Back from the customer: a household-appliance brand without a factory of its own. They want us to build a floor robot that vacuums, sweeps and mops in one pass, to sell under their name. Their buyers live in flats with hard floors, short carpet and pets.

Volume is 100,000 a year. They pay for tooling, and want it ex works at 95 euros or less, packed.

What they need:
- It drives under furniture with 110 mm of free height and turns on the spot between chair legs 380 mm apart. Soft bristles may stick out.
- Under 4.5 kg empty, because people carry it upstairs in one hand.
- 90 minutes on one charge at 20 W, from a 14.4 V pack. The fan must give 0.02 bar.
- At least 0.25 m/s.
- Room for 0.3 L of dust and 100 mL of water. Allow 0.15 kg of load for each.
- It crosses 15 mm door sills and stops at stairs.
- It maps rooms in the dark, and turns back when it touches something with 5 N or less.
- The owner empties it, clears hair, and changes brushes and battery without tools.

It must use the dock they already sell: 19 V, 1 A, with two sprung contacts under the robot. These are 100 mm apart, either side of the middle, and 58.5 mm behind the robot's front edge. The dock has an infrared beacon ahead of the robot.

It is sold in Europe, so IEC 60335 with its parts for vacuum cleaners and floor cleaners applies. Expect hair, grit, wet floors and drips from the tank.

They keep spare parts for years, and would rather swap a whole drive than repair one.

# The design

**What the floor and the sofa ask**

Design weight is 3.86 kg, plus 0.3 kg of dust and water: 4.16 kg × 9.81 = 41 N. If short carpet resists with a tenth of that, the wheels must push with 4 N. The hardest case for an axle is the whole robot on one wheel.

Energy is 20 W × 1.5 h = 30 Wh. Four 18650 cells of 2.2 Ah give 14.4 × 2.2 = 31.7 Wh, only 6% more.

**Fitting everything under 110 mm**

I choose a round body, 345 mm across and 97 mm high. It can turn almost anywhere it can drive. The roller lies across the middle between the wheels, with the battery and scanner ahead of it and the bin, fan and tank behind. The bin and its covers fill the height up to 97 mm, and the remaining 13 mm is for tilting over sills.

| Choice | Taken | Rejected, and why |
|---|---|---|
| Scanner | Inside, beam at 82 mm, looking through a slot in the bumper | Turret: a 15 mm head and 3 mm roof on a 97 mm deck make 115 mm |
| Body height | Weight holds the wheel arms on their upper stops | Body floating on springs as soft as these: 3 N of load would sink it 7 mm, and the mouth is only 5 mm up |
| Roller drive | Spur gears, 6.1:1 | One belt stage: a 26 mm pulley at the roller would need a 4.2 mm one on a 2.3 mm shaft |
| Water feed | Four felt wicks | Pump: a motor, hose and driver more, against a 95 euro price; but the wicks' valve needs a drive too, so both are to be costed |

The inside scanner sees ahead and to the sides, but not behind. Two screw tubes at x ±72 mm each hide about 9° of its view. The robot has to turn to complete its map.

**Wheels that drop but don't lift the mouth**

Each wheel is a complete module: motor, gear case, 70 mm tyre and spring in one carrier with three screws. The gear case is also the swing arm. It turns 28° about a pin 52 mm from the axle, so the wheel drops 25 mm.

- **Spring:** 10 N at 47 mm above the pivot gives 10 × 47 / 51 = 9.2 N at each wheel. Two wheels lift 18 N, less than half of the 38 N of empty weight. With the caster 108 mm ahead of them the wheels carry more than half, so the body stays down on its stops.
- **Ratio:** (34/12)² × 28/12 × 36/12 = 56:1. The 4,500 rpm motor turns the wheel at 80 rpm, or 0.29 m/s.
- **Push:** 0.15 N m / 35 mm = 4.3 N per wheel, 8.6 N in all, against the 4 N needed. With losses of a third, the motor gives about 1.9 W of its 3 W.
- **Teeth:** at the 0.5 N m peak the last pinion carries 500 / 14.4 = 35 N on a 4 mm face. With a form factor of 0.28 that is 39 MPa, for short stalls only: acetal yields at about 65 MPa, but near 40 at 60 °C, so how long they may last has to be worked out.
- **Axle:** 41 N × 6.1 mm / 6.28 mm³ = 40 MPa at its 4 mm neck. A sideways shove at a grip of 0.6 adds 41 × 0.6 × 35 / 6.28 = 137 MPa, 177 in all. Even soft 23MnB4 yields only at about 300 MPa. Rolling alone, with a notch factor of 2, makes 80 MPa against a fatigue limit near 200.

The pivot pin is pressed into the carrier, and a screwed saddle holds its outer end.

**Sweeping and sucking**

The roller mouth is 166 mm wide. Two side brushes turn inward at 160 rpm and reach 53 mm past the rim. A 30:1 train drives each. The roller turns at 1,300 rpm; its rated 0.04 N m is 5.4 W from a 7 W motor. Whether the remaining 1.6 W covers the losses is to be tested.

Air goes from the roller housing into the bin, through a pleated filter and duct to a bought 15 W blower, and out at the rear. Bars in the duct leave gaps of 8 mm, too narrow for a 12 mm test finger. A Hall sensor stops fan and roller when the bin is out.

The guard's front rises at 25° into the belly, so that a low sill slides under it.

**A bumper that feels slanted hits**

The bumper hangs on sleeves in fan-shaped slots. It gives way by 4 mm, straight back or up to 45° to either side. Two sprung levers carry flags that cut a light beam after 1.8 mm of travel. The springs then ask for about 3.3 N at the bumper.

Three infrared sensors look down for stairs, and a switch reports each dropped wheel.

**Materials and processes at 100,000 a year**

The volume pays for injection moulds on nearly every plastic piece. They ask for draft (mostly 0.6 to 1°), even walls and rounded inside corners. Where mould halves shut on each other under a hook, the faces lean by 4°.

| Pieces | Material | Process |
|---|---|---|
| Chassis, top shell, lid, carriers, roller housing, side brush cases, duct, wheel hubs | PC-ABS | Injection moulding |
| Bumper and strip, hatch, guard, bin, tank | ABS | Injection moulding |
| Windows, top plate | PC | Injection moulding |
| Wheel gear cases and covers, pivot saddles | PA6-GF30 | Injection moulding |
| Gears | Acetal and PA6, alternating in the wheel drives | Injection moulding |
| Brush hubs | PP | Injection moulding, drilled for tufts |
| Roller core | ABS | Extruded tube, sawn and drilled |
| Tyres, roller blades | TPE | Overmoulding |
| Keypad, tank plug | Silicone | Pressed in a mould |
| Axles, pivot pins, caster stem, stubs | Steel 23MnB4 | Cold heading |
| Caster and tail roller pins | Stainless steel 304 | Cold heading |
| Springs | Spring steel | Coiling |
| Charging plates | Brass, nickel plated | Stamping |
| Seals, wicks, pad foam | Foam, felt | Die cutting |

The price also decides the gears. One cluster gear serves six places in the wheel and side brush drives, another serves three, and one motor pinion serves four.

**Bought parts and wiring**

Motors, blower, scanner, camera, battery, sensors, filter, bearing, bushes, dowels and screws are bought. The main board lies above the battery and carries the charger. Looms to the top shell have loops, so that it lifts before it is unplugged. Plugs that would do harm in each other's place are of different series.

The charging plates are 25 mm wide, so the robot may park about 10 mm off centre.

**Building it and keeping it clean**

Wheel, brush, roller and fan modules are built on the bench. The chassis takes the caster, side drives, roller module, wheel modules and fan, then the bumper, board and scanner. Eight screws from below close the top shell.

What the owner takes off underneath goes on last and comes off by hand: roller, battery, hatch, guard, tank with pad, and brushes. The caster's roller and the tail roller also snap out.

**Check against the brief**

| Target | Verdict |
|---|---|
| 110 mm free height | Met: 97 mm |
| Turns within 380 mm | Met: 349 mm swept without bristles, as the axles lie 2 mm ahead of the middle |
| Under 4.5 kg | Met: 3.86 kg |
| 90 min at 20 W, 14.4 V | To be tested: 31.7 / 20 = 95 min with new cells, a margin of 6% that the cut-off voltage may use up; aged cells will fall short, so the cells must hold more: 2.6 Ah in the same size give 112 min when new |
| 0.02 bar | Blower is rated for it at 15 W; at the mouth, to be tested. In the 20 W mode it gets 7 W and gives only about 0.012 bar |
| 0.25 m/s | Met: 0.29 m/s at rated motor speed |
| 0.3 L dust | Met by volume: 0.52 L less filter and grip wells, about 0.4 L; how full it packs is to be tested |
| 100 mL water | Met: 266 cm² × 4.6 mm, about 120 mL |
| 15 mm sills | Missed: a square 15 mm sill stops at the step in the belly's edge, which begins 13 mm over the floor; the pads under the charging plates, 8 mm over the floor, can catch lower ones. The belly's front edge must become a ramp that begins above 15 mm, the pads need ramps too, and the caster's fork must reach lower ahead of its 17 mm roller, which can't climb such an edge; one that could has no room between the battery hatch and the front cliff sensor. How low the fork must reach and the push for the climb have to be worked out and tried on a sill |
| Stops at stairs | To be tested |
| Maps in the dark | To be tested, with the blind angles above |
| Turns back at 5 N | To be tested: 3.3 N from the springs, plus friction |
| No tools for the owner | Met for bin, brushes, roller, caster, tail roller and battery. With a pressed-in pin, hair on the tail roller would have to be picked out in place, so its lugs have snap-in jaws like the caster's; their grip in PC-ABS is to be tested |
| Whole drives swapped | Met for the wheels: four screws and one plug each, under the top shell. The fan takes two screws; side brush drives and roller module come out whole too, but only after the wheel modules, and the roller's also after the main board |
| Existing dock | Contacts met: 100 mm apart, 58.5 mm behind the front; homing to be tested |
| IEC 60335 | To be tested, with drips too, as the chassis is open above the tank's hooks and latch |
| 95 euros | Not costed; served by shared gears, brushed motors and moulded gear cases, and by wicks if they and their valve cost less than a pump |

Still open: the wicks go on wetting the pad while the robot stands. Someone could slip on the puddle, so the air hole in the tank's plug needs a valve that opens only while the robot mops. How it is driven has to be worked out, as only 1 mm is free between the plug and the chassis. Whether the wicks then stop is to be tested, and the valve's drive adds to a price that is still to be costed. The pad can't lift and wets carpet too; it needs a lift, unless the buyer agrees that owners take the tank off first. At full power the pack lasts about 50 minutes. The buyer has yet to say whether 0.02 bar must last for 90; if so, the pack must grow. The wheel gear cases have only a close joint against dust; a run in grit and hair must show whether they need a seal. The roller's first gear pair is nylon on nylon and the side brushes' second is acetal on acetal; both need a life test.

The ramps and the lower fork for the sills, the valve for the tank and the larger cells are not yet in the model below, and I won't release it before they all are. The pad's lift isn't in it either, and must be added first too, unless the buyer agrees to do without.

design.py (build123d, millimetres) builds the pieces and their assembly, and ends with product, the parts list, where each made piece names the folder of its shop programs. Its other words: bodies: what moves as one, the first standing still; joins: how the copies of a body hold; joints: a tree, each at 0 in the pose drawn; stops: copies that meet at the end of a range; couples: gears, screws, belts and cables; followers: pushed along until they touch; rolls: how it runs on the floor; springs: their two ends; cables: drawn only; order: each copy with the way it comes from, and how far; show: about six seconds of the product at work; along: threaded on before the wire is fixed; bends: pressed aside as the other moves; yearly: how many are made in a year; spec: the ratings, loads, sizes and flows of such a product; drives: what moves each axis; tools: tool points with their payload. Part 1 of 4:

FILE: design.py
"""Round floor robot that sweeps, vacuums and mops.

The pieces are drawn with the front toward -y and the left side toward +x; the assembly then stands turned half round."""

from functools import cache
from math import acos, atan2, cos, degrees, dist, hypot, pi, radians, sin, tan

from build123d import *


SIDES = (1, -1)  # left, right
DRAFT, FINE_DRAFT, SHUT_OFF = 1.0, 0.6, 4.0  # the last, where a mould's halves shut on each other
SLOPE = tan(radians(DRAFT))
PILOT, CLEAR, BOSS = 2.32, 3.2, 6.5  # for 2.9 mm thread-forming screws
SMALL_PILOT, SMALL_CLEAR = 1.75, 2.5  # for 2.2 mm thread-forming screws
COVE, BIG_COVE = 1, 1.5  # inside corners of walls of 2 and 3 mm
GATE_ROOM = 0.7  # a flat or dimple keeps the stub of a gate off the next piece
LEAD_IN, CATCH_GAP = 0.3, 0.2  # the chamfer of a seat, and the gap between a latch and the edge that it catches


def step(at, length, angle):
    return at[0] + length * cos(radians(angle)), at[1] + length * sin(radians(angle))


def heading(a, b):
    return degrees(atan2(b[1] - a[1], b[0] - a[0]))


def swung(point, centre, angle):
    return step(centre, dist(centre, point), heading(centre, point) + angle)


def both(*points):
    return [(s * x, y) for x, y in points for s in SIDES]


# Body
RADIUS, HEIGHT, WALL = 172.5, 97, 3
BELLY_Z, BELLY_FLAT_R, BELLY_R, BELLY_EDGE_Z = 9, 132, 147, 13
RIM_Z, FLANGE_Z, FLANGE_R, REAR_Z = 18, 20.5, 162.9, 22
FLOOR_TOP, FLANGE_TOP, REAR_TOP = BELLY_Z + WALL, FLANGE_Z + WALL, REAR_Z + WALL
INSIDE_R = RADIUS - WALL
SHELL_Y, BUMPER_Y = 7, -4.5  # where the rear skirt and the bumper end
CREASE_X, TOP_GATE = 172, (0, -45)  # the foot of the parting on each end of the skirt, and the top plate's gate
DECK_Z, DECK_FRONT_R, TOP_PLATE_R, TOP_PLATE_Z, CEILING = HEIGHT - WALL, 164.5, 152, 94.5, 91
INNER_WALL_R, INNER_WALL_TOP, BULKHEAD_Y, BULKHEAD_TOP = 162.6, 88, 56, 70
FRONT_WALL_R, FRONT_WALL_TOP, FRONT_WALLS, WALL_FOOT = 160.6, 76, [(26, 39), (58, 71)], 3.2  # (from, to) in degrees from the front
SHELL_POSTS, SHELL_POST_Z = both((72, -130), (147, 62), (112, 112), (58, 148)), 83
SHELL_TUBE_D = 12.8

# Bumper
BUMPER_TOP, BUMPER_TRAVEL, BUMPER_FAN = 95.5, 4, 45  # it gives way straight back, or up to 45 degrees to either side
LOWER_BAND, UPPER_BAND = (24, 61), (74, 88)
WINDOW_ANGLE, RAMP_ANGLE, WINDOW_WALL = 67.5, 75, 2.4
SCOOP_ANGLE, SCOOP_DEPTH, SCOOP_R = 14, 5, 260
STRIP_TOP, STRIP_CENTRE_Y, STRIP_INSIDE_R, BEAD = 20.2, 6, 157.5, 0.8
KEEPER, KEEPER_D, KEEPER_Z = (110.7, -112.7), 5.4, 29  # sleeves that keep the bumper on
TIE, TIE_Z, TIE_T = (164.3, -14), 29, 2.5  # screws that tie the bumper's tips to its strip
PUSHER, PUSHER_SIZE = (28, -154), (10, 3.2)  # ribs that push the levers
WINDOW_KEY, WINDOW_REST_X, WINDOW_RIB = (62.4, 72.2), 90, 1.8  # ribs that place both windows
LEVER_PIVOT, LEVER_Z, LEVER_T, LEVER_W, LEVER_BORE = (58, -139), 28, 4, 5, 5.15
LEVER_SPRING_X, LEVER_SPRING_D, LEVER_SPRING_LENGTH = 31, 5, 16
FLAG_R, FLAG_WAY, FLAG_GAP = 22, 40, 1.3  # the flag runs 2.9 mm, and cuts the beam at 1.8 mm of the bumper's travel
BARRIER, BARRIER_Z, BARRIER_EAR = step(LEVER_PIVOT, FLAG_R, FLAG_WAY + 90), 25, 8
BARRIER_SCREW = step(BARRIER, BARRIER_EAR, FLAG_WAY)

# Gears: (module, teeth, shift); they run in grease, on pins that are shut in at both ends
BACKLASH = 0.12
PINION, FINE_WHEEL, SIDE_WHEEL = (0.6, 12, 0.3), (0.6, 34, -0.3), (0.6, 45, -0.3)
COARSE_PINION, THIRD_WHEEL, AXLE_WHEEL = (0.8, 12, 0.3), (0.8, 28, -0.3), (0.8, 36, -0.3)
IDLER, ROLLER_WHEEL = (0.8, 20, -0.3), (0.8, 26, 0.3)
WHEEL_FACE, PINION_FACE, OUTPUT_FACE, END_PLAY = 2.8, 3.5, 4, 0.15
PIN_D, SHORT_PIN, GEAR_BORE, PIN_SEAT, PIN_BOSS, CASE_WALL = 2, 12, 2.1, 1.98, 5, 2
MOTOR_SHAFT, MOTOR_FLAT, MOTOR_PILOT, MOTOR_SCREW_R, MOTOR_THREAD = 2, 1.5, 6.4, 8.5, 3.5  # face and D-shaft of 370 and 500 size motors
ROLLER_SHAFT, ROLLER_FLAT, ROLLER_PILOT, ROLLER_SCREW_R = 2.3, 1.8, 10, 8  # face and D-shaft of an RS-385 motor


def centres(a, b):
    return a[0] * (a[1] + b[1]) / 2


def tip_r(gear):
    return gear[0] * (gear[1] / 2 + 1 + gear[2])


def room_r(gear):
    return tip_r(gear) + 0.7


# Wheel modules: points are (y, z)
TYRE_D, TYRE_W, TYRE_X, TREAD_BLOCKS, TREAD_DEPTH, RIM_D = 70, 16, 129, 20, 2, 60
AXLE, PIVOT, SWING = (-2, TYRE_D / 2), (-53, 25), 28
THIRD_AT = step(AXLE, centres(COARSE_PINION, AXLE_WHEEL), 158)
SECOND_AT = step(THIRD_AT, centres(COARSE_PINION, THIRD_WHEEL), 150)
FIRST_AT = step(SECOND_AT, centres(PINION, FINE_WHEEL), 215)
MOTOR_AT = step(FIRST_AT, centres(PINION, FINE_WHEEL), 142)
MOTOR_SCREW_ANGLE, ROLLER_SCREW_ANGLE = 68, 10
CASE_X, CASE_SPLIT, COVER_X = 109, 119, 128
PINION_X, FIRST_X, SECOND_X, THIRD_X, OUTPUT_X = 111.4, 111.6, 114.8, 118, 121.3
THIRD_PINION_FACE, GEAR_PIN_X, GEAR_PIN_LENGTH = 4.6, 109.3, 18
SECOND_PIN_X = 108.8  # this pin sits deep in the case, so that the cover is flat beside the tyre
PIN_ROOM = (0.05, 0.12)  # in the cover: close on the first pin, whose seat in the case is short, and easy on the others, so that all enter
CASE_SCREWS, CASE_SCREW_X = [(-17, 21.5), (-70, 59.5), (10.5, 51)], 116.5
AXLE_D, AXLE_X, AXLE_LENGTH, BUSH_D, BUSH_LENGTH = 4.95, 110.5, 32, 8, 4
COLLAR_D, COLLAR_T, HUB_SEAT_D, SPIGOT_D = 7, 1.2, 4, 4.5
INNER_BUSH_X, OUTER_BUSH_X, HUB_BOSS_X = 115.9, 125.5, 130.9
PIVOT_D, PIVOT_X, PIVOT_LENGTH, CLIP_D, CLIP_GROOVE, CLIP_T = 3.95, 94, 41, 3.2, 0.65, 0.6
SADDLE, SADDLE_W, SADDLE_Z, SADDLE_H = (132.6, -46.7), 6.6, 22.9, 7  # holds the pivot pin's outer end down
PLATE_X, PLATE_T, HOOD_X, HOOD_Y, HOOD_Z = 104.8, 2.5, 148, 42, 82
ARM_HOOK, CARRIER_HOOK, HOOK_D, SPRING_X, SPRING_D, SPRING_WIRE = (-50, 72), (30, 72), 5.8, 123.3, 8, 0.8
SPRING_END = (HOOK_D + SPRING_WIRE) / 2 + 0.02
HOOK_END_X = SPRING_X + 4.2  # a washer on each post keeps the spring on
SPRING_LENGTH = dist(ARM_HOOK, CARRIER_HOOK) + 2 * SPRING_END
CARRIER_LUGS, LUG_T = [(91, -76, 39), (100, 21.5, 33), (135, 50, 33)], 3  # (x, y, z of the seat)
TUBE_D, TUBE_H, RIM_H, DRUM_X, DRUM_STEP_X = 10.4, 17, 2.4, 90, 99
PEG_TUBES, PEG_TUBE_D, PEG_TUBE_Z, PEG_D = [(93.4, -64), (101, -64)], 6, 24, 2.4  # the inner one drops on a peg of the chassis
DROP_SWITCH, SWITCH_HOLES, SWITCH_T, SWITCH_TAGS = (-15.2, 68.5), 9.5, 6.4, 6.1  # mounting of a subminiature microswitch
SWITCH_PEG, SWITCH_SCREW = ((DROP_SWITCH[0], DROP_SWITCH[1] + s * SWITCH_HOLES / 2) for s in SIDES)
SWITCH_X, WIRE_HOLE = PLATE_X + PLATE_T + SWITCH_T / 2, (2, 71)
STRIKER_REACH, STRIKER_W, STRIKER_END_X = 5.3, 2.6, 108.3  # a rib on the horn's post presses the switch's lever home
WHEEL_MOTOR_D, WHEEL_MOTOR_LENGTH = 24.4, 30.8
ENCODER_X, ENCODER_D, ENCODER_TAB, TAG_R, TAG_HOLE, BOARD_T = 77, 27, 22, 10, 1.6, 1.6
WHEEL_SLOT, ARM_SLOT, HUMP_END_X = (127.5, 146.5, -43, 41), (107, 130, -29, 16), 109

# Side brushes: the drive lies along its own x
BRUSH, BRUSH_R, BRUSH_ARMS, BRUSH_ANGLE, SIDE_ANGLE = (115, -81), 85, 3, {1: 25, -1: 45}, 218
DISH_R, BRUSH_HUB_D, BRUSH_HUB_Z, BRUSH_DISC_Z, BRUSH_SQUARE = 44, 28, 10.5, 16, 5.4
SLEEVE_ROOT, SLEEVE_SLOPE, SLEEVE_LENGTH, SLEEVE_D, TUFT_D, TUFT_DEPTH = (9, 13.8), 20, 16, 5.4, 3.4, 10
SIDE_SECOND_U = centres(PINION, SIDE_WHEEL)
SIDE_FIRST_U = SIDE_SECOND_U + centres(PINION, FINE_WHEEL)
SIDE_MOTOR_U = SIDE_FIRST_U + centres(PINION, FINE_WHEEL)
SIDE_SPLIT, SIDE_TOP, SIDE_EARS, SIDE_EAR_Z = 36, 38, [(32, 19), (32, -19)], 33
SIDE_GEAR_Z, SIDE_SECOND_Z, SIDE_FIRST_Z, SIDE_PIN_Z, SIDE_SHAFT_D = 26, 32.2, 35.4, 24.7, 10
SIDE_COLLAR_Z, PEG_CATCH_Z, PEG_BARB_W = 33, 32, 3
SIDE_SCREWS, SIDE_BOSS = [(-18.3, 0), (SIDE_MOTOR_U + 18.6, 0)], 5  # they close the gear case at both ends
SIDE_SENSOR_U, SENSOR_Z, SENSOR_AIM, SENSOR_PEG = 9, 46, 55, 4  # a peg aims each sensor

# Roller: points are (y, z)
ROLLER, ROLLER_R, BLADE_R, CORE_D, CORE_BORE, CORE_HALF, BLADE_HALF, TWIST = (-19, 20), 20, 19, 20, 12, 83.7, 81.5, 25
SLEEVE_OD, BRISTLE_OFFSET = 23, 65
KNOT_D, KNOT_DEPTH, KNOT_PITCH, KNOTS = 2.5, 3.5, 6, 26  # the bristles stand in drilled holes
GUARD, GUARD_Z, GUARD_WALL, MOUTH, BAR_X, BUMP_R = (-96, 96, -45.5, 15.5), 5, 1.8, (-83, 83, -35, 4), 53, 17
GUARD_RAMP, NOSE_Y, NOSE_Z, PANEL = 25, -40, 10.5, (85, -39)  # the guard's front rises into the belly, so that sills slide under it
LATCH_X, TONGUE_X, TONGUE_W = 53, 62, 10
GUARD_LATCH = {"root": GUARD[3] - GUARD_WALL, "face": 26.8, "foot": BELLY_Z, "catch": FLOOR_TOP, "top": 24, "tip": GUARD_Z, "width": 14, "thick": GUARD_WALL, "barb": 1.2,
               "taper": SHUT_OFF}
TUNNEL, TUNNEL_Z, TUNNEL_TOP = (-88, 88, -42.9, 4.9), 11.4, 43.6
CHIMNEY, CHIMNEY_TOP, INLET = (-33, 33, -16, 12), 64, (-27, 27, 39, 58)
IDLER_AT = step(ROLLER, centres(IDLER, ROLLER_WHEEL), 70)
ROLLER_FIRST_AT = step(IDLER_AT, centres(COARSE_PINION, IDLER), 60)
ROLLER_MOTOR_AT = step(ROLLER_FIRST_AT, centres(PINION, FINE_WHEEL), 100)
DRIVE_X, DRIVE_SPLIT, DRIVE_FIRST_X, DRIVE_IDLER_X, DRIVE_PIN_X = 86, 97.5, 90, 93.2, 86.8
DRIVE_SCREWS, DRIVE_HEX, JOURNAL_D = [(-25.5, 40), (-3, 29), (-21.3, 71)], 8, 10
BEARING_D, BEARING_W, DRIVE_BUSH_X, DRIVE_END_X = 19, 5, 97.4, 102.5  # seat of a 6800 ball bearing
HOUSING_EARS, HOUSING_EAR_Z = both((77, -47.8)) + both((72, 9.8)), 22
HEX_LENGTH, ROLLER_TILT = 8, 7.5  # the hexagon is crowned, so that the roller tips out by hand
CAP_X, CAP_D, STUB_LENGTH, STUB_OUT = -86, 16, 13, 6.9

# Underside fittings
HATCH, HATCH_T, HATCH_HOOK_X, HATCH_HOOK_Y = (-47, 47, -96.5, -47.8), 2.5, 50.7, (-81, -62)
BATTERY_X, BATTERY_PLUG, PLUG_SIZE, PLUG_Z = 4.5, (-37.5, -73), (5.4, 13.8), (33, 54.5)
POCKET, POCKET_TOP, BATTERY = (-44, 44, -92.8, -53.7), 49.3, (72, 37.5, 37.5)
FINGER_RECESS, ROCKER_RECESS, RECESS_Z, ROCKER = (47, 66, -83, -60), (-81, -47, -83, -54), 18.5, (-67, -68)
ROCKER_FLOOR = (-75.5, -47.2, -82.8, -57)
HATCH_LATCH = {"root": 47.6, "face": 55.5, "foot": BELLY_Z + HATCH_T, "catch": RECESS_Z + WALL, "top": 33, "tip": BELLY_Z + 0.5,
               "width": HATCH_HOOK_Y[1] - HATCH_HOOK_Y[0], "thick": 1.8, "barb": 1.4, "taper": SHUT_OFF}
CONTACT, CONTACT_SIZE, CONTACT_T, CONTACT_Z, CONTACT_TAB = (50, -114), (25, 21), 0.4, 8, 21
CONTACT_NOTCH, CONTACT_TONGUE = 1.8, 6  # a tongue on each flange is folded over inside
CASTER_Y, WELL_R, WELL_TOP, SOCKET_TOP, FORK_R, TRAIL, STEM_Z, STEM_LENGTH = -119, 21, 31, 46, 19, 9.5, 21, 27.5
STEM_CLIP_Z = SOCKET_TOP + 0.5  # end play for what fork, stem and socket scatter together
TRUCK_D, TRUCK_W, TRUCK_BORE, ROLLER_PIN, TAIL = 17, 16.4, 2.25, 22, (132, 13.2)
JAW_T, JAW_LENGTH, JAW_SLIT, JAW_THROAT = 1.4, 6.5, 1, 1.55
CLIFFS = [(0, -148, 0), (140, -58, 247.5), (-140, -58, -67.5)]  # (x, y, direction of the ear)
CLIFF_SIZE, CLIFF_EAR, CLIFF_EAR_Z = (21, 7), 16, 30

# Tank and pad
TANK_R, TANK_FRONT, TANK_STEP, TANK_Z, TANK_LEDGE, TANK_WALL = 167, 34, (122, 51.5), 9, 16.5, 2.5
TANK_WINDOW, TANK_NOTCH, TANK_HOOK_X, TANK_HOOK_W, TANK_CATCH_Z = (-18, 18, 120, 143), (15, 160), 96, 12, 35
TANK_RIM, TANK_SHELF, TANK_HOOK_Y = 1.9, 3.8, TANK_FRONT + CATCH_GAP
WELD_X, WELD_H, WELD_TIP = 2.95, 0.4, 0.3  # an energy director, drawn as it is before it melts down
TANK_LATCH = {"root": TANK_NOTCH[1] - TANK_RIM, "face": 166.6, "foot": REAR_Z, "catch": REAR_TOP, "top": 38, "tip": 12, "width": 16, "thick": TANK_RIM, "barb": 1.2,
              "taper": SHUT_OFF}
WICKS, WICK_D, WICK_HOLE, FILLER, FILLER_D = both((25, 52), (80, 52)), 6, 5.2, (70, 100), 14
PAD_R, PAD_STEP, PAD_NOTCH, PAD_EDGE_Z, CLOTH_T = 170, (125, 52), (23, 27, 122.5), 7, 2
PAD_Z = 0  # the pad is drawn pressed on the floor, with 3 N; free, its foam swells 1 mm lower
TAPES, TAPE_SIZE = both((52, 78), (105, 88)), (20, 44)

# Air way
BIN, BIN_Z, BIN_TOP, BIN_WALL = (-76.4, 76.4, 13.3, 82.7), 29, 87.5, 2.6
BIN_Y, BIN_WELL = sum(BIN[2:]) / 2, (BIN[0] - 3.6, BIN[1] + 3.6, *BIN[2:])
BIN_RIBS, WELL_X, BIN_MAGNET, BIN_SENSOR_Z, BIN_SENSOR_EAR = (BIN_Y - 3, BIN_Y + 22), BIN[1] + 8, (-22, 24), 24, 9
GASKET_T, GASKET_GAP = 1.5, 1
BIN_LID_Z, BIN_CATCH_Z, BIN_HOOK_W, BIN_HOOK_X, BIN_WINDOW_X = BIN_TOP + GASKET_GAP, 74.5, 14, BIN[1] + 1.3, BIN[1] - 1
OUTLET, FILTER, FILTER_GAP = (-45, 45, 35, 57), (104, 12, 52), 2
DUCT, DUCT_Z, DUCT_TOP, DUCT_EARS, DUCT_EAR_Z = (-53, 53, 84.3, 146), REAR_TOP + GASKET_GAP, 62, both((59, 105)), 33
FAN_Y, FAN_R, FAN_Z, FAN_H, FAN_EAR_X, FAN_EAR_Z, FAN_MOUTH, FAN_OUTLET = 123, 36, 64, 24, 41, 70, 32, (10, 36, 161)
GRILLE_GAPS, GRILLE_BAR = 9, 2  # gaps of 8 mm keep fingers from the impeller
SEAL_T, SEAL_RIM = 4, 4.5  # every foam seal is squeezed by a third
REBATE, REBATE_Z, LID_T = (-86.3, 86.3, 4, 95.2), 92, 2.8
HINGE, HINGE_R, HINGE_PIN_X, LID_OPEN = (92.5, 94.8), 2.2, 79, 95
LID_TAIL_X, LID_TAIL_W, LID_TAIL_TIP = 62, 20, (HINGE[0] + 12, 90.9)  # the open lid bears on two tails
LID_STOP = swung(LID_TAIL_TIP, HINGE, -LID_OPEN)
MAGNETS, MAGNET_D, MAGNET_T, FINGER_BAY, FINGER_BAY_Z = both((60, 8.3)), 5, 3, (-16, 16, -8, 7), 89.7

# Electrics
MAIN_BOARD, BOARD_Z, BOARD_POSTS = (-66, 66, -92, -29), 62, both((42, -87), (41, -55.5))
SOCKET_X, FRONT_ROW, REAR_ROW, SOCKET_H = 61, -87.5, -33.5, 6
SOCKETS = {"left brush": (SOCKET_X, -77), "left wheel": (SOCKET_X, -62), "left sensors": (SOCKET_X, -44),
           "right brush": (-SOCKET_X, -77), "right wheel": (-SOCKET_X, -62), "right sensors": (-SOCKET_X, -44),
           "dock": (55, FRONT_ROW), "left barrier": (31, FRONT_ROW), "front sensors": (19, FRONT_ROW), "scanner": (6, FRONT_ROW),
           "scanner motor": (-6, FRONT_ROW), "right barrier": (-18, FRONT_ROW), "battery": (-31, FRONT_ROW), "rocker": (-55, FRONT_ROW),
           "roller": (44, REAR_ROW), "keys": (34, REAR_ROW), "camera": (22, REAR_ROW), "fan": (-39, REAR_ROW), "speaker": (-50, REAR_ROW),
           "bin": (-59.5, REAR_ROW)}
# Plugs that would do harm in each other's place are of unlike series: JST VH, XH, PH and ZH, and Molex Micro-Latch
SOCKET_SERIES = dict.fromkeys(SOCKETS, "PH") | {"battery": "VH", "rocker": "VH", "dock": "XH", "fan": "XH", "scanner": "ZH", "scanner motor": "ZH", "camera": "ZH",
                                                "keys": "Micro-Latch", "speaker": "Micro-Latch"}
SOCKET_PITCH = {name: {"VH": 3.96, "XH": 2.5, "PH": 2, "Micro-Latch": 2, "ZH": 1.5}[series] for name, series in SOCKET_SERIES.items()}
KEY_SOCKET_Y = 8
KEY_Y, KEY_X, KEY_D, KEY_BOARD_Z, KEY_SCREW_X = -24, 13, 13, 83, 31
CAMERA_Y, CAMERA_Z, CAMERA_SCREW_X, LENS_D = -72, 83.5, 14, 12
SCANNER_Y, SCANNER_Z, SCANNER_R, SCANNER_POSTS, HEAD_Z = -122, 58, 26, both((32, -108)) + [(-16, -149)], 72
SCAN_MOTOR, BELT_Z, BELT_D, BELT_R, PULLEY_R = (-45, -130), 76.5, 1.5, 25, 5
DOCK_SENSOR_Y, SPEAKER, SPEAKER_D = -135, (-119, 66), 28
GRILLE = [SPEAKER] + [step(SPEAKER, 6, a) for a in range(0, 360, 60)]


# Sketches and features that many pieces share

def rect(x0, x1, y0, y1, r=0, grow=0):
    w, h = abs(x1 - x0) + 2 * grow, abs(y1 - y0) + 2 * grow
    with BuildSketch() as s:
        with Locations(((x0 + x1) / 2, (y0 + y1) / 2)):
            RectangleRounded(w, h, r + grow if r + grow > 0.2 else 0.6) if r else Rectangle(w, h)
    return s.sketch


def oblong(at, w, h, r=0, angle=0):
    return Pos(*at) * Rot(0, 0, angle) * rect(-w / 2, w / 2, -h / 2, h / 2, r)


def discs(points, d):
    with BuildSketch() as s:
        with Locations(*points):
            Circle(d / 2)
    return s.sketch


def disc(d, at=(0, 0)):
    return discs([at], d)


def slot(a, b, d):
    with BuildSketch() as s:
        SlotCenterPoint(((a[0] + b[0]) / 2, (a[1] + b[1]) / 2), b, d)
    return s.sketch


def hexagon(across, r=0):
    with BuildSketch() as s:
        RegularPolygon(across / 2, 6, major_radius=False)
        if r:
            fillet(s.vertices(), r)
    return s.sketch


def outline(*points):
    """A polygon; a third number at a corner is its radius."""
    area = sum(a[0] * b[1] - a[1] * b[0] for a, b in zip(points, points[1:] + points[:1]))
    with BuildSketch() as s:
        Polygon(*[p[:2] for p in points[::1 if area > 0 else -1]], align=None)
        for p in points:
            if len(p) > 2:
                fillet(s.vertices().sort_by_distance((p[0], p[1], 0))[0], p[2])
    return s.sketch


def lobes(circles, grow=0, waist=0):
    """The outline round a gear train, from (centre, radius) pairs; waist: the radius where two lobes meet."""
    with BuildSketch() as s:
        for at, r in circles:
            with Locations(at):
                Circle(r + grow)
    plan = Sketch([Face(f.outer_wire()) for f in s.faces()])
    waists = [v for v in plan.vertices() if sum(abs(dist((v.X, v.Y), at) - r - grow) < 0.001 for at, r in circles) > 1]
    return Sketch([plan.face().fillet_2d(waist, waists)]) if waist else plan


def pad(sketch, start, end, taper=DRAFT, on=Plane.XY, mode=Mode.ADD, mitred=False, r=0):
    """Extrudes a sketch from one level to another; it narrows toward the end, whose edge has the radius r. Mitred, its inside corners stay sharp."""
    with BuildPart() as feature:
        extrude([f if f.normal_at().Z > 0 else -f for f in sketch.faces()], abs(end - start), taper=0 if mitred else taper)
        if mitred:
            draft(feature.faces().sort_by(Axis.Z)[1:-1], Plane.XY, taper)
        if r:
            fillet(feature.faces().sort_by(Axis.Z)[-1].edges(), r)
    solid = feature.part if end > start else feature.part.mirror(Plane.XY)
    add(solid.moved(Location(on.offset(start))), mode=mode)


def pocket(sketch, start, end, taper=DRAFT, on=Plane.XY, mitred=False, r=0):
    pad(sketch, start, end, taper, on, Mode.SUBTRACT, mitred, r)


def inside_corners(part, shortest):
    """The edges in which two faces of a part meet in a sharp hollow."""
    sides = {}
    for face in part.faces():
        for edge in face.edges().filter_by(lambda e: e.length > shortest):
            sides.setdefault(edge, []).append((face.normal_at(edge @ 0.5), edge % 0.5))
    return ShapeList(edge for edge, ((normal, along), *other) in sides.items() if other and normal.cross(along).dot(other[0][0]) > 0.7)


def upright(edge):
    return abs((edge % 0.5).Z) > 0.9


def lies_at(edge, z):
    return all(abs((edge @ u).Z - z) < 0.01 for u in (0, 0.5))


def bore(points, d, start, end, on=Plane.XY):
    pocket(discs(points, d), start, end, 0, on)


def turned(points, on=Plane.XY, mode=Mode.ADD):
    """Revolves a profile of (radius, height) points about the plane's normal."""
    with BuildPart() as feature:
        revolve(Plane.XZ * outline(*points), Axis.Z)
    add(feature.part.moved(Location(on)), mode=mode)


def boss(at, d, floor, top, on=Plane.XY):
    """A round boss of diameter d, with a radius at its root if it is high enough for one."""
    high, sunk = abs(top - floor), floor + (0.5 if top < floor else -0.5)
    foot = [(d / 2 + COVE + 0.1, sunk), (d / 2 + COVE + 0.1, floor), (d / 2, floor, COVE)] if high > 2 * COVE else [(d / 2, sunk), (d / 2, floor)]
    turned([(0, sunk), *foot, (d / 2 - high * SLOPE, top), (0, top)], on.shift_origin(on.from_local_coords(at)))


def posts(points, foot, top, depth=8.5, d=BOSS, pilot=PILOT):
    """Screw bosses of diameter d at the top, with pilot holes cored to the given depth."""
    pad(discs(points, d + 2 * abs(top - foot) * tan(radians(FINE_DRAFT))), foot, top, FINE_DRAFT)
    bore(points, pilot, top, top - depth if top > foot else top + depth)


def seat(at, d, mouth, end, land, on=Plane.XY):
    """A bore that is true over its last `land` and opens toward its mouth, as a lead-in and for draft."""
    run = abs(end - mouth) - land
    bore([at], d, mouth, end, on)
    pocket(disc(d + 2 * run * tan(radians(FINE_DRAFT)) + 0.01, at), mouth, mouth + (run if end > mouth else -run), FINE_DRAFT, on)


def lead_in(points, d, mouth, way, on=Plane.XY):
    """The chamfer at the mouth of bores that run toward `way`."""
    pocket(discs(points, d + 2 * LEAD_IN), mouth, mouth + way * (LEAD_IN + 0.1), 45, on)


def hook(plane, face, way, foot, catch, start, end, thick, barb):
    """A snap arm whose square barb stands out from `face` toward `way`; the plane holds its side view."""
    lean = (catch - foot) * tan(radians(FINE_DRAFT))
    side = [(face + way * lean, foot), (face, catch), (face + way * barb, catch), (face + way * barb, catch + 0.5),
            (face - way * 0.3, catch + 3), (face - way * (thick - 2 * lean), catch + 3), (face - way * thick, foot)]
    pad(outline(*side), start, end, 0, plane)


def bow_top(root, face, top, inset):
    """The two upper corners of a U-spring, at an inset from its outside."""
    near, far = root + 0.3 + inset, face - (face - root) / 5 - inset
    return [(u, top - inset, (far - near) / 2 - 0.15) for u in (near, far)]


def bow(root, face, foot, catch, top, tip, width, thick, barb, taper=FINE_DRAFT):
    """A U-spring latch: one leg rises from y = root, and the other hangs beside it, with a square barb on its face and a tab to pinch."""
    inner = bow_top(root, face, top, thick)
    side = [(root, foot), *bow_top(root, face, top, 0), (face - 0.3, catch + 4), (face + barb, catch + 0.7), (face + barb, catch), (face, catch),
            (face - 0.2, tip, 0.6), (inner[1][0] + 0.4, tip, 0.6), *inner[::-1], (root + thick, foot)]
    half, lean = width / 2, (top + 1 - foot) * tan(radians(taper))
    with BuildPart() as p:
        pad(outline(*side), -half, half, 0, SIDE_VIEW)
        flank = [(half - lean, top + 1), (half, foot), (half - 1.2, tip - 1)]
        pad(outline(*flank, *[(-x, z) for x, z in flank[::-1]]), 1 - root, -face - barb - 1, 0, FRONT_VIEW, Mode.INTERSECT)
    return p.part


def latch_slot(latch):
    return rect(-latch["width"] / 2 - 0.5, latch["width"] / 2 + 0.5, latch["root"] - 0.4, latch["face"] + CATCH_GAP)


def swell(r, level):
    """The part of a drum round the roller that hangs under a level, blended into it."""
    with BuildSketch() as s:
        add(disc(2 * r, ROLLER) & rect(ROLLER[0] - r, ROLLER[0] + r, 0, level))
        add(rect(ROLLER[0] - r, ROLLER[0] + r, level, level + 0.5))
        fillet(s.vertices().sort_by_distance((ROLLER[0], level, 0))[:2], 6)
    return s.sketch


def bumper_sweep(at, d, way=1):
    """The room that a round part of the bumper needs in the chassis; with way = -1, that a round part of the chassis needs in the bumper."""
    with BuildSketch() as s:
        add(outline(at, *[step(at, way * BUMPER_TRAVEL, 90 + k * BUMPER_FAN) for k in (-1, 0, 1)]))
        offset(amount=d / 2)
    return s.sketch


@cache
def teeth(module, count, shift):
    """Involute teeth of 20 degrees, one of them on the x axis."""
    pitch = module * count / 2
    base, root, tip = pitch * cos(radians(20)), pitch - module * (1.25 - shift), pitch + module * (1 + shift)
    involute = lambda r: tan(acos(base / r)) - acos(base / r)
    half = lambda r: degrees((module * (pi / 2 + 2 * shift * tan(radians(20))) - BACKLASH / 2) / (2 * pitch) + involute(pitch) - involute(r))
    foot = max(base, root + 0.2)
    flank = [(root, half(foot)), (foot, half(foot)), ((foot + tip) / 2, half((foot + tip) / 2)), (tip, half(tip))]
    edges = []
    for k in range(count):
        up, down = ([Vector(*step((0, 0), r, k * 360 / count + way * a)) for r, a in flank] for way in (-1, 1))
        following = Vector(*step((0, 0), root, (k + 1) * 360 / count - half(foot)))
        edges += [Edge.make_line(up[0], up[1]), Edge.make_three_point_arc(*up[1:]), Edge.make_line(up[3], down[3]),
                  Edge.make_three_point_arc(*down[:0:-1]), Edge.make_line(down[1], down[0]), Edge.make_line(down[0], following)]
    return Sketch([Face(Wire(edges))])


def side_drive(side):
    """Where a side brush drive stands."""
    return Location((side * BRUSH[0], BRUSH[1], 0), (0, 0, SIDE_ANGLE if side > 0 else 180 - SIDE_ANGLE))


def on_side_drive(side, point):
    return tuple((side_drive(side) * Pos(*point)).position)[:2]


ON_HATCH = Location((0, sum(HATCH_HOOK_Y) / 2, 0), (0, 0, -90))  # turns a latch toward the left

SIDE_VIEW, FRONT_VIEW = Plane.YZ, Plane.XZ  # sketches in (y, z) along +x, and in (x, z) along -y
HANGING_VIEW = Plane((0, 0, 0), x_dir=(1, 0, 0), z_dir=(0, 1, 0))  # in (x, -z) along +y


# Chassis

def hull(inset, reach=0, lean=0):
    """The chassis' underside with its wells, filled up; with an inset, the room inside it; with a lean on its steps, the parting of its mould."""
    t, top, slope = inset, 70 + 20 * inset, tan(radians(lean))
    joint_y = SHELL_Y + t + FLANGE_Z * slope
    belly = [(0, top), (0, BELLY_Z + t), (BELLY_FLAT_R, BELLY_Z + t)]
    rounded = lambda foot, head: [(*foot, BIG_COVE), head] if t == WALL else [foot, head] if t else [foot, (*head, COVE)]  # a step, round in its hollow
    brim, roof = (BELLY_R - t, BELLY_EDGE_Z + t - t / 4), 0 if t else BIG_COVE
    with BuildPart() as rear:
        edge = INSIDE_R - 0.2
        turned(belly + [brim, (edge, RIM_Z + t)] + [(edge + reach, RIM_Z + t)] * bool(reach) + [(edge + reach, top)])
        pocket(rect(-400, 400, -400, joint_y), 0, top, lean)
    with BuildPart() as p:
        riser = rounded(brim, (brim[0] + 0.3 + (FLANGE_Z - BELLY_EDGE_Z) * slope, FLANGE_Z + t))
        turned(belly + riser + [(FLANGE_R + reach, FLANGE_Z + t), (FLANGE_R + reach, top)])
        pocket(rect(-400, 400, joint_y, 400), 0, top, 0)
        add(rear.part)
        # the tank's bay
        x, y, front = TANK_STEP[0] + 1.5 + t, TANK_STEP[1] - 2 - t, TANK_FRONT - 2.2 - t
        pocket(outline((-400, 400), (-400, y), (-x, y, 5 - t), (-x, front, 11 + t), (x, front, 11 + t), (x, y, 5 - t), (400, y), (400, 400)), 8, REAR_Z + t, lean or DRAFT, r=roof)
        for s in SIDES:
            # a dish round each side brush, and a pad under each charging plate
            turned([(0, 5), (DISH_R, 5), (DISH_R, BELLY_Z + t - 0.1), *rounded((15.2 + t, 17 + t - t / 4), (15 + t, FLANGE_Z + t)), (0, FLANGE_Z + t)],
                   Plane.XY.shift_origin((s * BRUSH[0], BRUSH[1], 0)), Mode.SUBTRACT)
            pad(oblong((s * CONTACT[0], CONTACT[1]), 33 - 2 * t, 29 - 2 * t, 5 - t), 16 + t, CONTACT_Z + t, 4)
        # the hump under the roller's drive
        with BuildPart():
            pad(disc(31.6 - 1.4 * t, ROLLER), GUARD[1] + 0.3 - t, HUMP_END_X - 2 * t, 0, SIDE_VIEW)
            if lean:
                pocket(rect(0, GUARD[1] + 0.3 - t + FLOOR_TOP * slope, *GUARD[2:]), 0, top, lean)
        if not t:
            pad(swell(15.8, BELLY_Z), GUARD[1] + 0.3, HUMP_END_X, 0, SIDE_VIEW)
        # hatch seat, battery pocket, recesses, caster well and the front cliff sensor's notch
        pocket(rect(*HATCH, 5, 0.3 + t), 7, BELLY_Z + HATCH_T + t, 0)
        pocket(rect(*POCKET, 3, t), 7, POCKET_TOP + t, r=roof)
        pocket(rect(*FINGER_RECESS, 1.5, t), 7, RECESS_Z + t)
        loft([Pos(Z=BELLY_Z - 0.1) * rect(*ROCKER_RECESS, 1.5, t), Pos(Z=RECESS_Z + t) * rect(*ROCKER_FLOOR, 1.5, t)], ruled=True, mode=Mode.SUBTRACT)
        pocket(disc(2 * (WELL_R + t), (0, CASTER_Y)), 7, WELL_TOP + t, r=roof)
        pocket(oblong((0, CLIFFS[0][1] - 3), 25 + 2 * t, 16 + 2 * t, 3 + t), 7, FLANGE_Z + t)
    return p.part


def chassis_posts():
    with BuildPart() as p:
        posts(HOUSING_EARS, FLOOR_TOP - 1, HOUSING_EAR_Z, 8)
        for (x, y, z), foot in zip(CARRIER_LUGS, (15.8, FLOOR_TOP - 1, REAR_Z + 1)):
            posts(both((x, y)), foot, z, z - foot - 0.8, 6.2)
        posts([on_side_drive(s, SIDE_EARS[s < 0]) for s in SIDES], FLANGE_Z + 1, SIDE_EAR_Z, 9.5)
        posts([on_side_drive(s, SIDE_EARS[s > 0]) for s in SIDES], 12.3, SIDE_EAR_Z, 13)
        posts(BOARD_POSTS, POCKET_TOP + 1, BOARD_Z, 9.5)
        posts(SCANNER_POSTS[2:], FLANGE_Z + 1, SCANNER_Z, 12, 6)
        posts(DUCT_EARS, REAR_Z + 1, DUCT_EAR_Z, 8)
        posts([step(c, CLIFF_EAR, c[2]) for c in CLIFFS], FLANGE_Z + 1, CLIFF_EAR_Z, 6.5, 5, SMALL_PILOT)
        posts([(0, DOCK_SENSOR_Y)], WELL_TOP + 1, SENSOR_Z, 12, 5, SMALL_PILOT)
        posts([(0, DOCK_SENSOR_Y - SENSOR_PEG)], WELL_TOP + 1, SENSOR_Z, 4, 4, 1.6)
        posts([step(BIN_MAGNET, BIN_SENSOR_EAR, 0)], FLOOR_TOP - 1, BIN_SENSOR_Z, 9, 5, SMALL_PILOT)
        posts([BIN_MAGNET], FLOOR_TOP - 1, BIN_SENSOR_Z, 4, 4, 1.6)
        posts(both(BARRIER_SCREW), CONTACT_Z + 2, BARRIER_Z, 13, 5, SMALL_PILOT)
        posts(both(BARRIER), CONTACT_Z + 2, BARRIER_Z, 4, 4, 1.6)  # for the light barriers' pegs
        pad(discs(both(LEVER_PIVOT), 8), FLANGE_Z + 1, LEVER_Z)
        pad(discs(both(LEVER_PIVOT), LEVER_BORE - 0.25), LEVER_Z, LEVER_Z + LEVER_T + 0.3, 0)
        bore(both(LEVER_PIVOT), SMALL_PILOT, FLANGE_TOP, LEVER_Z + LEVER_T + 1)
    return p.part


def keeper_slot(side, d):
    """A fan-shaped slot; the lever springs centre the bumper in its point."""
    return bumper_sweep((side * KEEPER[0], KEEPER[1]), d)


def inner_wall():  # it backs the rear skirt
    lean = (INNER_WALL_TOP - REAR_TOP) * tan(radians(FINE_DRAFT))
    with BuildPart() as p:
        r = INNER_WALL_R
        turned([(r, REAR_TOP - 1), (r + 3.6, REAR_TOP - 1), (r + 3.6 - lean, INNER_WALL_TOP), (r + lean, INNER_WALL_TOP)])
        pocket(rect(-200, 200, -200, TANK_STEP[1]), HEIGHT, REAR_Z, FINE_DRAFT)
        pocket(rect(FAN_OUTLET[0] - 6, FAN_OUTLET[1] + 6, 140, 180), HEIGHT, FAN_Z - 2)
        pocket(oblong((0, r), TANK_LATCH["width"] + 4, 20), HEIGHT, REAR_Z, FINE_DRAFT)
    return p.part


def saddle_plan(grow=0):
    half, nose = SADDLE_W / 2 + grow, PIVOT[0] - SADDLE[1] - 4.6 - grow
    return outline((-half, nose, 2.4 + grow), (half, nose, 2.4 + grow), (half, half, 0.8), (-half, half, 0.8))


def chassis_walls():
    """Walls and ribs that stand on the floor, wherever that lies."""
    foot = BELLY_Z + 1
    with BuildPart() as p:
        for s in SIDES:
            # the bin's well, which keeps fingers and dust from the electrics
            pad(rect(s * WELL_X, s * (WELL_X + WALL_FOOT), BIN[2] - 4.5, BIN[3] + 1.3 + WALL_FOOT), foot, BIN_TOP - 3.5, FINE_DRAFT)
            for x0, x1 in ((CHIMNEY[1] + 5, HOUSING_EARS[2][0] - 5.5), (HOUSING_EARS[2][0] + 5.5, WELL_X + 2.2)):
                pad(rect(s * x0, s * x1, BIN[2] - 4.5, BIN[2] - 4.5 + WALL_FOOT), foot, BIN_TOP - 3.5, FINE_DRAFT)
            pad(rect(s * (DUCT[1] + 2), s * (WELL_X + 1.5), BIN[3] + 1.3, BIN[3] + 1.3 + WALL_FOOT), foot, BIN_TOP - 7.5, FINE_DRAFT)
            # the wall outside each wheel, and ribs on the rear floor
            pad(rect(s * (HOOD_X + 1), s * (HOOD_X + 1 + WALL_FOOT), WHEEL_SLOT[2] + 1, SHELL_Y - 1), FLANGE_TOP - 1, HOOD_Z - 2, FINE_DRAFT)
            pad(rect(s * (WELL_X + 1.5), s * SHELL_POSTS[2][0], BULKHEAD_Y, BULKHEAD_Y + WALL_FOOT), REAR_TOP - 1, BULKHEAD_TOP, FINE_DRAFT)
            pad(rect(s * WELL_X, s * (WELL_X + WALL_FOOT), BIN[3], 140.5), foot, BULKHEAD_TOP + 2, FINE_DRAFT)
            x, y = SHELL_POSTS[4]
            for box in ((x - 1.4, x + 1.4, BULKHEAD_Y + 1.5, y - 5), (WELL_X + 1.5, x - 5, y - 1.4, y + 1.4),
                        (WELL_X + 1.5, x, BIN[3] + 1.5, BIN[3] + 4.3), (DUCT[1] + 3, WELL_X + 1.5, FAN_Y, FAN_Y + 2.8), (69, 71.8, BIN[3] + 3, FAN_Y + 1.5)):
                pad(rect(s * box[0], s * box[1], *box[2:]), REAR_TOP - 1, BULKHEAD_TOP - 1, FINE_DRAFT)
            # the walls behind the bumper
            for start, end in FRONT_WALLS:
                with BuildSketch(mode=Mode.PRIVATE) as arc:
                    SlotArc(Edge.make_three_point_arc(*[Vector(*step((0, 0), FRONT_WALL_R, s * a - 90)) for a in (start, (start + end) / 2, end)]), WALL_FOOT)
                pad(arc.sketch, FLANGE_TOP - 1, FRONT_WALL_TOP, FINE_DRAFT)
            pad(slot((s * SHELL_POSTS[0][0], SHELL_POSTS[0][1]), step((0, 0), FRONT_WALL_R, s * 29 - 90), 2.6), foot, FRONT_WALL_TOP - 1, FINE_DRAFT)
            # the wall outside each wheel goes on to the end of its hood
            pad(rect(s * (HOOD_X + 1), s * (HOOD_X + 1 + WALL_FOOT), SHELL_Y + 5, HOOD_Y), foot, HOOD_Z - 2, FINE_DRAFT)
            # ribs tie the scanner's posts to the battery's pocket and the caster's well
            x, y = SCANNER_POSTS[s < 0]
            pad(rect(x - 1.2, x + 1.2, y, POCKET[2] - 1.5), foot, WELL_TOP + 5, FINE_DRAFT)
            pad(slot((x, y), (s * 20, CASTER_Y + 11), 2.4), foot, WELL_TOP + 2.5, FINE_DRAFT)
            # a peg locates each wheel module
            x, y = PEG_TUBES[0]
            pad(disc(PEG_D + 2, (s * x, y)), foot, PEG_TUBE_Z - 0.3)
            pad(disc(PEG_D, (s * x, y)), PEG_TUBE_Z - 0.3, PEG_TUBE_Z + 4, 3)
        x, y = SCANNER_POSTS[2]
        pad(rect(x - 1.2, x + 1.2, y, y + 14), foot, WELL_TOP + 9, FINE_DRAFT)
        add(hull(WALL - 0.5, 10), mode=Mode.INTERSECT)
        posts(SCANNER_POSTS[:2], FLOOR_TOP - 1, SCANNER_Z, 12, 6)
        # tubes for the top shell's deep screws; the rear ones merge into the inner wall
        add(inner_wall())
        pad(discs(SHELL_POSTS[:2], SHELL_TUBE_D), 19, SHELL_POST_Z, FINE_DRAFT)
        for at in SHELL_POSTS[2:]:
            pad(slot(at, step(at, 20, heading((0, 0), at)), SHELL_TUBE_D) & disc(2 * INNER_WALL_R + 4.4), REAR_Z + 1, SHELL_POST_Z, FINE_DRAFT)
    return p.part

def chassis_fittings():
    with BuildPart() as p:
        pad(discs(SHELL_POSTS[:2], SHELL_TUBE_D), 19, 13.5, 4)  # the mouths of the front screw tubes
        pad(disc(10, (0, CASTER_Y)), WELL_TOP + 1, SOCKET_TOP)  # the caster's socket and its ribs
        for angle in (45, 135):
            pad(oblong((0, CASTER_Y), 2 * WELL_R + 3, 2, 0, angle), WELL_TOP + 1, WELL_TOP + 9)
        pad(rect(-11, 11, POCKET[2] - 6.5, POCKET[2] - 2) - disc(2 * WELL_R + 3, (0, CASTER_Y)), FLOOR_TOP + 1, WELL_TOP + 2)
        rest = LEVER_PIVOT[1] + LEVER_W / 2 + LEVER_SPRING_LENGTH
        for s in SIDES:
            # two ribs centre the bin; the rear one stops its key if it is the wrong way round
            with BuildPart():
                for y in BIN_RIBS:
                    pad(rect(s * (BIN[1] - 0.6), s * (WELL_X + 1), y - 1, y + 1), REAR_TOP - 1, BIN_Z + 11, FINE_DRAFT)
                pocket(outline((s * (BIN[1] - 1), BIN_Z + 4), (s * (BIN[1] + 3), BIN_Z + 12), (s * (BIN[1] - 1), BIN_Z + 12)), 0, -BIN[3], 0, FRONT_VIEW)
            # a kerb outside each wheel
            pad(rect(s * (WHEEL_SLOT[0] + 6), s * (WHEEL_SLOT[1] + 2.5), WHEEL_SLOT[2] - 2.5, SHELL_Y + 2, 4), 22, 14)
            # a rib in the gap behind the bumper's strip
            pad(oblong(step((0, 0), BELLY_R, s * 42 - 90), 3.6, 1.6, 0, s * 42 - 90), FLANGE_Z + 1, BELLY_EDGE_Z + 0.5)
            # a pedestal for each pivot's saddle
            pad(oblong((s * SADDLE[0], SADDLE[1]), SADDLE_W + 0.4, SADDLE_W + 0.6, 1), 13.5, SADDLE_Z, FINE_DRAFT)
            pad(rect(s * (SADDLE[0] - 1.1), s * (SADDLE[0] + 1.1), PIVOT[0] - 4, SADDLE[1]), 14.5, SADDLE_Z, FINE_DRAFT)
            # the bumper's guides and spring seats
            pad(keeper_slot(s, KEEPER_D + 4), FLANGE_Z + 1, KEEPER_Z)
            post = on_side_drive(s, SIDE_EARS[s < 0])
            toward = heading(post, (s * KEEPER[0], KEEPER[1] + 2))
            pad(oblong(step(post, 3.4, toward), 3, 3.6, 0, toward), FLANGE_Z + 1, KEEPER_Z - 0.5)
            pad(oblong((s * (TIE[0] - 3.1), TIE[1] - 7.5), 6.4, 2.4), FLANGE_Z + 0.3, TIE_Z - 0.3, FINE_DRAFT)  # bears a tip when the bumper is hit high up
            seat_plan = [(-5, 2.6), (-5, -6), (-2.7, -6), (-2.7, -0.2), (2.7, -0.2), (2.7, -6), (5, -6), (5, 2.6)]
            pad(outline(*[(s * LEVER_SPRING_X + x, rest + y) for x, y in seat_plan]), FLOOR_TOP - 1, LEVER_Z + 6, FINE_DRAFT, mitred=True)
        pad(rect(-BIN[1] - 17, -BIN[1] - 20.2, BULKHEAD_Y, BULKHEAD_Y + 3.2), REAR_TOP - 1, BULKHEAD_TOP + 11, FINE_DRAFT)  # guides the fan's loom
        with BuildPart():  # the tail roller's lugs
            for s in SIDES:
                pad(rect(s * (TRUCK_W / 2 + 0.3), s * (TRUCK_W / 2 + 4.4), TAIL[0] - 3, TAIL[0] + 6), REAR_Z + 1, TAIL[1] - 3)
            pin_jaws(TAIL)
        # the tank's catches and the ribs that the bin stands on
        for s in SIDES:
            pad(rect(s * (WELL_X + 1.5), s * (TANK_HOOK_X + TANK_HOOK_W / 2 + 2), TANK_FRONT - 3.3, TANK_FRONT), REAR_Z + 1, TANK_CATCH_Z, FINE_DRAFT)
            pad(oblong((s * 50, TANK_FRONT + TANK_RIM + 1.2), 24, 2), REAR_Z + 1, REAR_Z - 2.4, 5)  # inside the tank's rim, against the pad's drag
        for x in (-66, -22, 22, 66):
            pad(rect(x - 1, x + 1, TANK_FRONT - 2, BIN[3] - 4), REAR_TOP - 1, BIN_Z)
    return p.part


def chassis_wells():
    """The openings for wheels and roller."""
    with BuildPart() as p:
        pad(rect(*TUNNEL, 0.5, 0.4), 7, 16, 0)
        pad(rect(*CHIMNEY, 3, 0.4), 7, 16, 0)
        pad(rect(CAP_X - 9.1, -TUNNEL[1], ROLLER[0] - 11, ROLLER[0] + 11), 7, 16, 0)
        pad(rect(TUNNEL[1], DRIVE_END_X + 0.3, ROLLER[0] - 13.6, ROLLER[0] + 13.6), BELLY_Z + 2.5, 22, 0)
        pad(disc(27.4, ROLLER), TUNNEL[1], DRIVE_END_X + 0.3, 0, SIDE_VIEW)
        pad(rect(DRIVE_X, GUARD[1] + 0.3, ROLLER[0] - 12, ROLLER[0] + 12), 2, 16, 0)
        for s in SIDES:
            pad(rect(s * 153, s * 180, -9, SHELL_Y), 10, 30, 0)
            pad(rect(s * (TIE[0] - 6.2), s * 180, TIE[1] - 4, 0), 19, 30, 0)
            pad(rect(s * WHEEL_SLOT[0], s * WHEEL_SLOT[1], *WHEEL_SLOT[2:], 2), 5, 30, FINE_DRAFT)
            pad(rect(s * ARM_SLOT[0], s * ARM_SLOT[1], *ARM_SLOT[2:], 2), 2, 22, FINE_DRAFT)
            pad(Pos(s * LATCH_X, 0) * latch_slot(GUARD_LATCH), 7, 14, 0)
            pad(oblong((s * TONGUE_X, GUARD[2]), TONGUE_W + 1, 6), NOSE_Z, 14, 0)
        pad(rect(GUARD[0], GUARD[1], GUARD[2], NOSE_Y, 0, 0.4), 7, NOSE_Z, 0)  # the rebate for the guard's nose
    return p.part


def chassis_holes():
    with BuildPart() as p:
        pad(discs(SHELL_POSTS, 8), 8, SHELL_POST_Z - 2.5, FINE_DRAFT)
        pad(discs(SHELL_POSTS, CLEAR), SHELL_POST_Z - 3, SHELL_POST_Z, 0)
        for end in (WELL_TOP, SOCKET_TOP):
            pad(disc(PIVOT_D + 0.25, (0, CASTER_Y)), end, (WELL_TOP + SOCKET_TOP) / 2, FINE_DRAFT)
        pad(discs(both(SADDLE), PILOT), SADDLE_Z, SADDLE_Z - 7, 0)
        pad(discs(both(BRUSH), SIDE_SHAFT_D + 4.3), FLANGE_Z - 1, FLANGE_TOP + 1, 0)
        pad(oblong(ROCKER, 12.7, 19), RECESS_Z - 1, RECESS_Z + WALL + 1, 0)  # 19 x 13 rocker cut-out
        pad(oblong(BATTERY_PLUG, PLUG_SIZE[0] + 0.4, PLUG_SIZE[1] + 0.4), POCKET_TOP - 1, POCKET_TOP + WALL + 1, 0)
        for x, y, angle in CLIFFS:
            pad(oblong((x, y), CLIFF_SIZE[0] + 0.4, CLIFF_SIZE[1] + 0.4, 1, angle), FLANGE_Z - 0.1, FLANGE_TOP + 1, 0)
        pad(latch_slot(TANK_LATCH), REAR_Z - 1, REAR_TOP + 1, 0)
        pad(rect(-30, 30, INSIDE_R - GATE_ROOM, RADIUS), REAR_Z - 1, REAR_TOP + 1, 0)  # the gate's flat
        pad(oblong((0, HATCH[3]), 9, 2 * GATE_ROOM), BELLY_Z - 1, BELLY_Z + HATCH_T, 0)  # room for the stub of the hatch's gate
        pad(ON_HATCH * latch_slot(HATCH_LATCH), RECESS_Z - 1, RECESS_Z + WALL + 1, 0)
        pad(rect(-POCKET[1] - WALL - 0.2, -HATCH_HOOK_X - 0.1, HATCH_HOOK_Y[0] - 0.5, HATCH_HOOK_Y[1] + 0.5), RECESS_Z - 1, RECESS_Z + WALL + 1, 0)
        for s in SIDES:
            pad(keeper_slot(s, KEEPER_D + 0.1), FLANGE_Z - 1, KEEPER_Z + 1, 0)
            pad(oblong((s * TANK_HOOK_X, TANK_FRONT + 1.8), TANK_HOOK_W + 1.2, 3.6), REAR_Z - 1, REAR_TOP + 1, 0)
            pad(Pos(s * SADDLE[0], SADDLE[1]) * saddle_plan(0.3), SADDLE_Z, FLANGE_TOP + 1, 0)
            pad(oblong((s * PUSHER[0], PUSHER[1] + BUMPER_TRAVEL / 2), PUSHER_SIZE[0] + 6, PUSHER_SIZE[1] + 0.6 + BUMPER_TRAVEL, 1), FLANGE_Z - 1, FLANGE_TOP + 1, 0)
            field = (s * CONTACT[0], CONTACT[1]), CONTACT_SIZE[0] + 4, CONTACT_SIZE[1] + 4  # a groove runs round each charging plate
            pad(oblong(*field, 3) - oblong(field[0], field[1] - 1.4, field[2] - 1.4, 2.3), CONTACT_Z - 1, CONTACT_Z + 0.4, 0)
            for way in SIDES:
                pad(oblong((s * CONTACT[0], CONTACT[1] + way * (CONTACT_SIZE[1] / 2 - 0.6)), CONTACT_TAB + 0.4, 1.4), CONTACT_Z - 1, 15, 0)
    return p.part


def make_chassis():
    with BuildPart() as p:
        add(hull(0))
        add(hull(WALL, 10), mode=Mode.SUBTRACT)
        add(chassis_walls())
        fillet(inside_corners(p.part, 10).filter_by(upright), 2)
        for level, r in ((REAR_TOP, BIG_COVE), (FLANGE_TOP, BIG_COVE), (FLOOR_TOP, COVE)):  # the walls' roots, clear of the front cliff sensor
            fillet([e for e in inside_corners(p.part, 0.1) if lies_at(e, level) and dist(tuple(e @ 0.5)[:2], CLIFFS[0][:2]) > 25], r)
        add(chassis_fittings())
        add(chassis_wells(), mode=Mode.SUBTRACT)
        add(chassis_posts())
        add(chassis_holes(), mode=Mode.SUBTRACT)
    return p.part


def make_hatch():
    top = BELLY_Z + HATCH_T
    with BuildPart() as p:
        pad(rect(*HATCH, 5), top, BELLY_Z, 0)
        # a hook on the right; on the left a latch that lets go when its tab is pinched with 6 N
        for x in (-HATCH_HOOK_X, HATCH_LATCH["root"] + HATCH_LATCH["thick"]):
            pad(rect(0, x, *HATCH_HOOK_Y), top, BELLY_Z, 0)
        with BuildPart():
            hook(FRONT_VIEW, 0.1 - HATCH_HOOK_X, -1, top, RECESS_Z + WALL, -HATCH_HOOK_Y[1], -HATCH_HOOK_Y[0], 1.7, 1.3)
            pad(rect(-HATCH_HOOK_X - 5, 0, *HATCH_HOOK_Y), top, RECESS_Z + WALL + 4, SHUT_OFF, mode=Mode.INTERSECT)
        add(ON_HATCH * bow(**HATCH_LATCH))
        # the battery lies between two ribs, and two more in its round corners stiffen the plate
        for s, y in zip(SIDES, (POCKET[2] + 1.15, POCKET[3] - 1.15)):
            pad(oblong((BATTERY_X + s * (BATTERY[0] / 2 + 1.2), sum(POCKET[2:]) / 2), 1.6, 26), BELLY_Z + 1, BELLY_Z + 12, FINE_DRAFT)
            pad(oblong((0, y), 2 * POCKET[1] - 5, 1.6), BELLY_Z + 1, top + 4.5, FINE_DRAFT)
        pocket(rect(-44, 29, -93, -51, 1), BELLY_Z, BELLY_Z + 0.3, 0)  # the rating label's field
    return p.part


def contact_plate(folded):
    w, h = CONTACT_SIZE
    t, rise = CONTACT_T, WALL + 2 * CONTACT_T
    with BuildPart() as p:
        pad(oblong((0, 0), w, h - 2 * CONTACT_NOTCH, 0.8), 0, t, 0)
        for s in SIDES:
            y = h / 2 - 0.2
            tip = [(y, rise, 2 * t), (y - 3.5, rise), (y - 3.5, rise - t), (y - t, rise - t, t)] if folded else [(y, rise + 2.85), (y - t, rise + 2.85)]
            side = [(y - 3, 0), (y, 0, 2 * t), *tip, (y - t, t, t), (y - 3, t)]
            flange = [(y - 3, 0), (y, 0, 2 * t), (y, WALL - 1), (y - t, WALL - 1), (y - t, t, t), (y - 3, t)]
            for points, wide in ((side, CONTACT_TONGUE), (flange, CONTACT_TAB)):
                pad(outline(*[(s * q[0], *q[1:]) for q in points]), -wide / 2, wide / 2, 0, SIDE_VIEW)
    return p.part


def make_charging_plate():
    return contact_plate(True)



def rebate(grow=0):
    x, front, rear = REBATE[1] + grow, REBATE[2] - grow, REBATE[3] + grow
    return outline((-x, front, 10 + grow), (x, front, 10 + grow), (x, rear, 0.5 + max(grow, 0)), (-x, rear, 0.5 + max(grow, 0)))


def hinge_slot(side):
    return rect(side * (REBATE[1] - 1), side * (HINGE_PIN_X + 16.3), HINGE[0] - 1.05, HINGE[0] + 1.05)


def tail_slot(side, grow=0):
    return rect(side * (LID_TAIL_X - LID_TAIL_W / 2 - 0.6), side * (LID_TAIL_X + LID_TAIL_W / 2 + 0.6), LID_STOP[0] + 0.25, LID_TAIL_TIP[0] + 1.4, 0, grow)
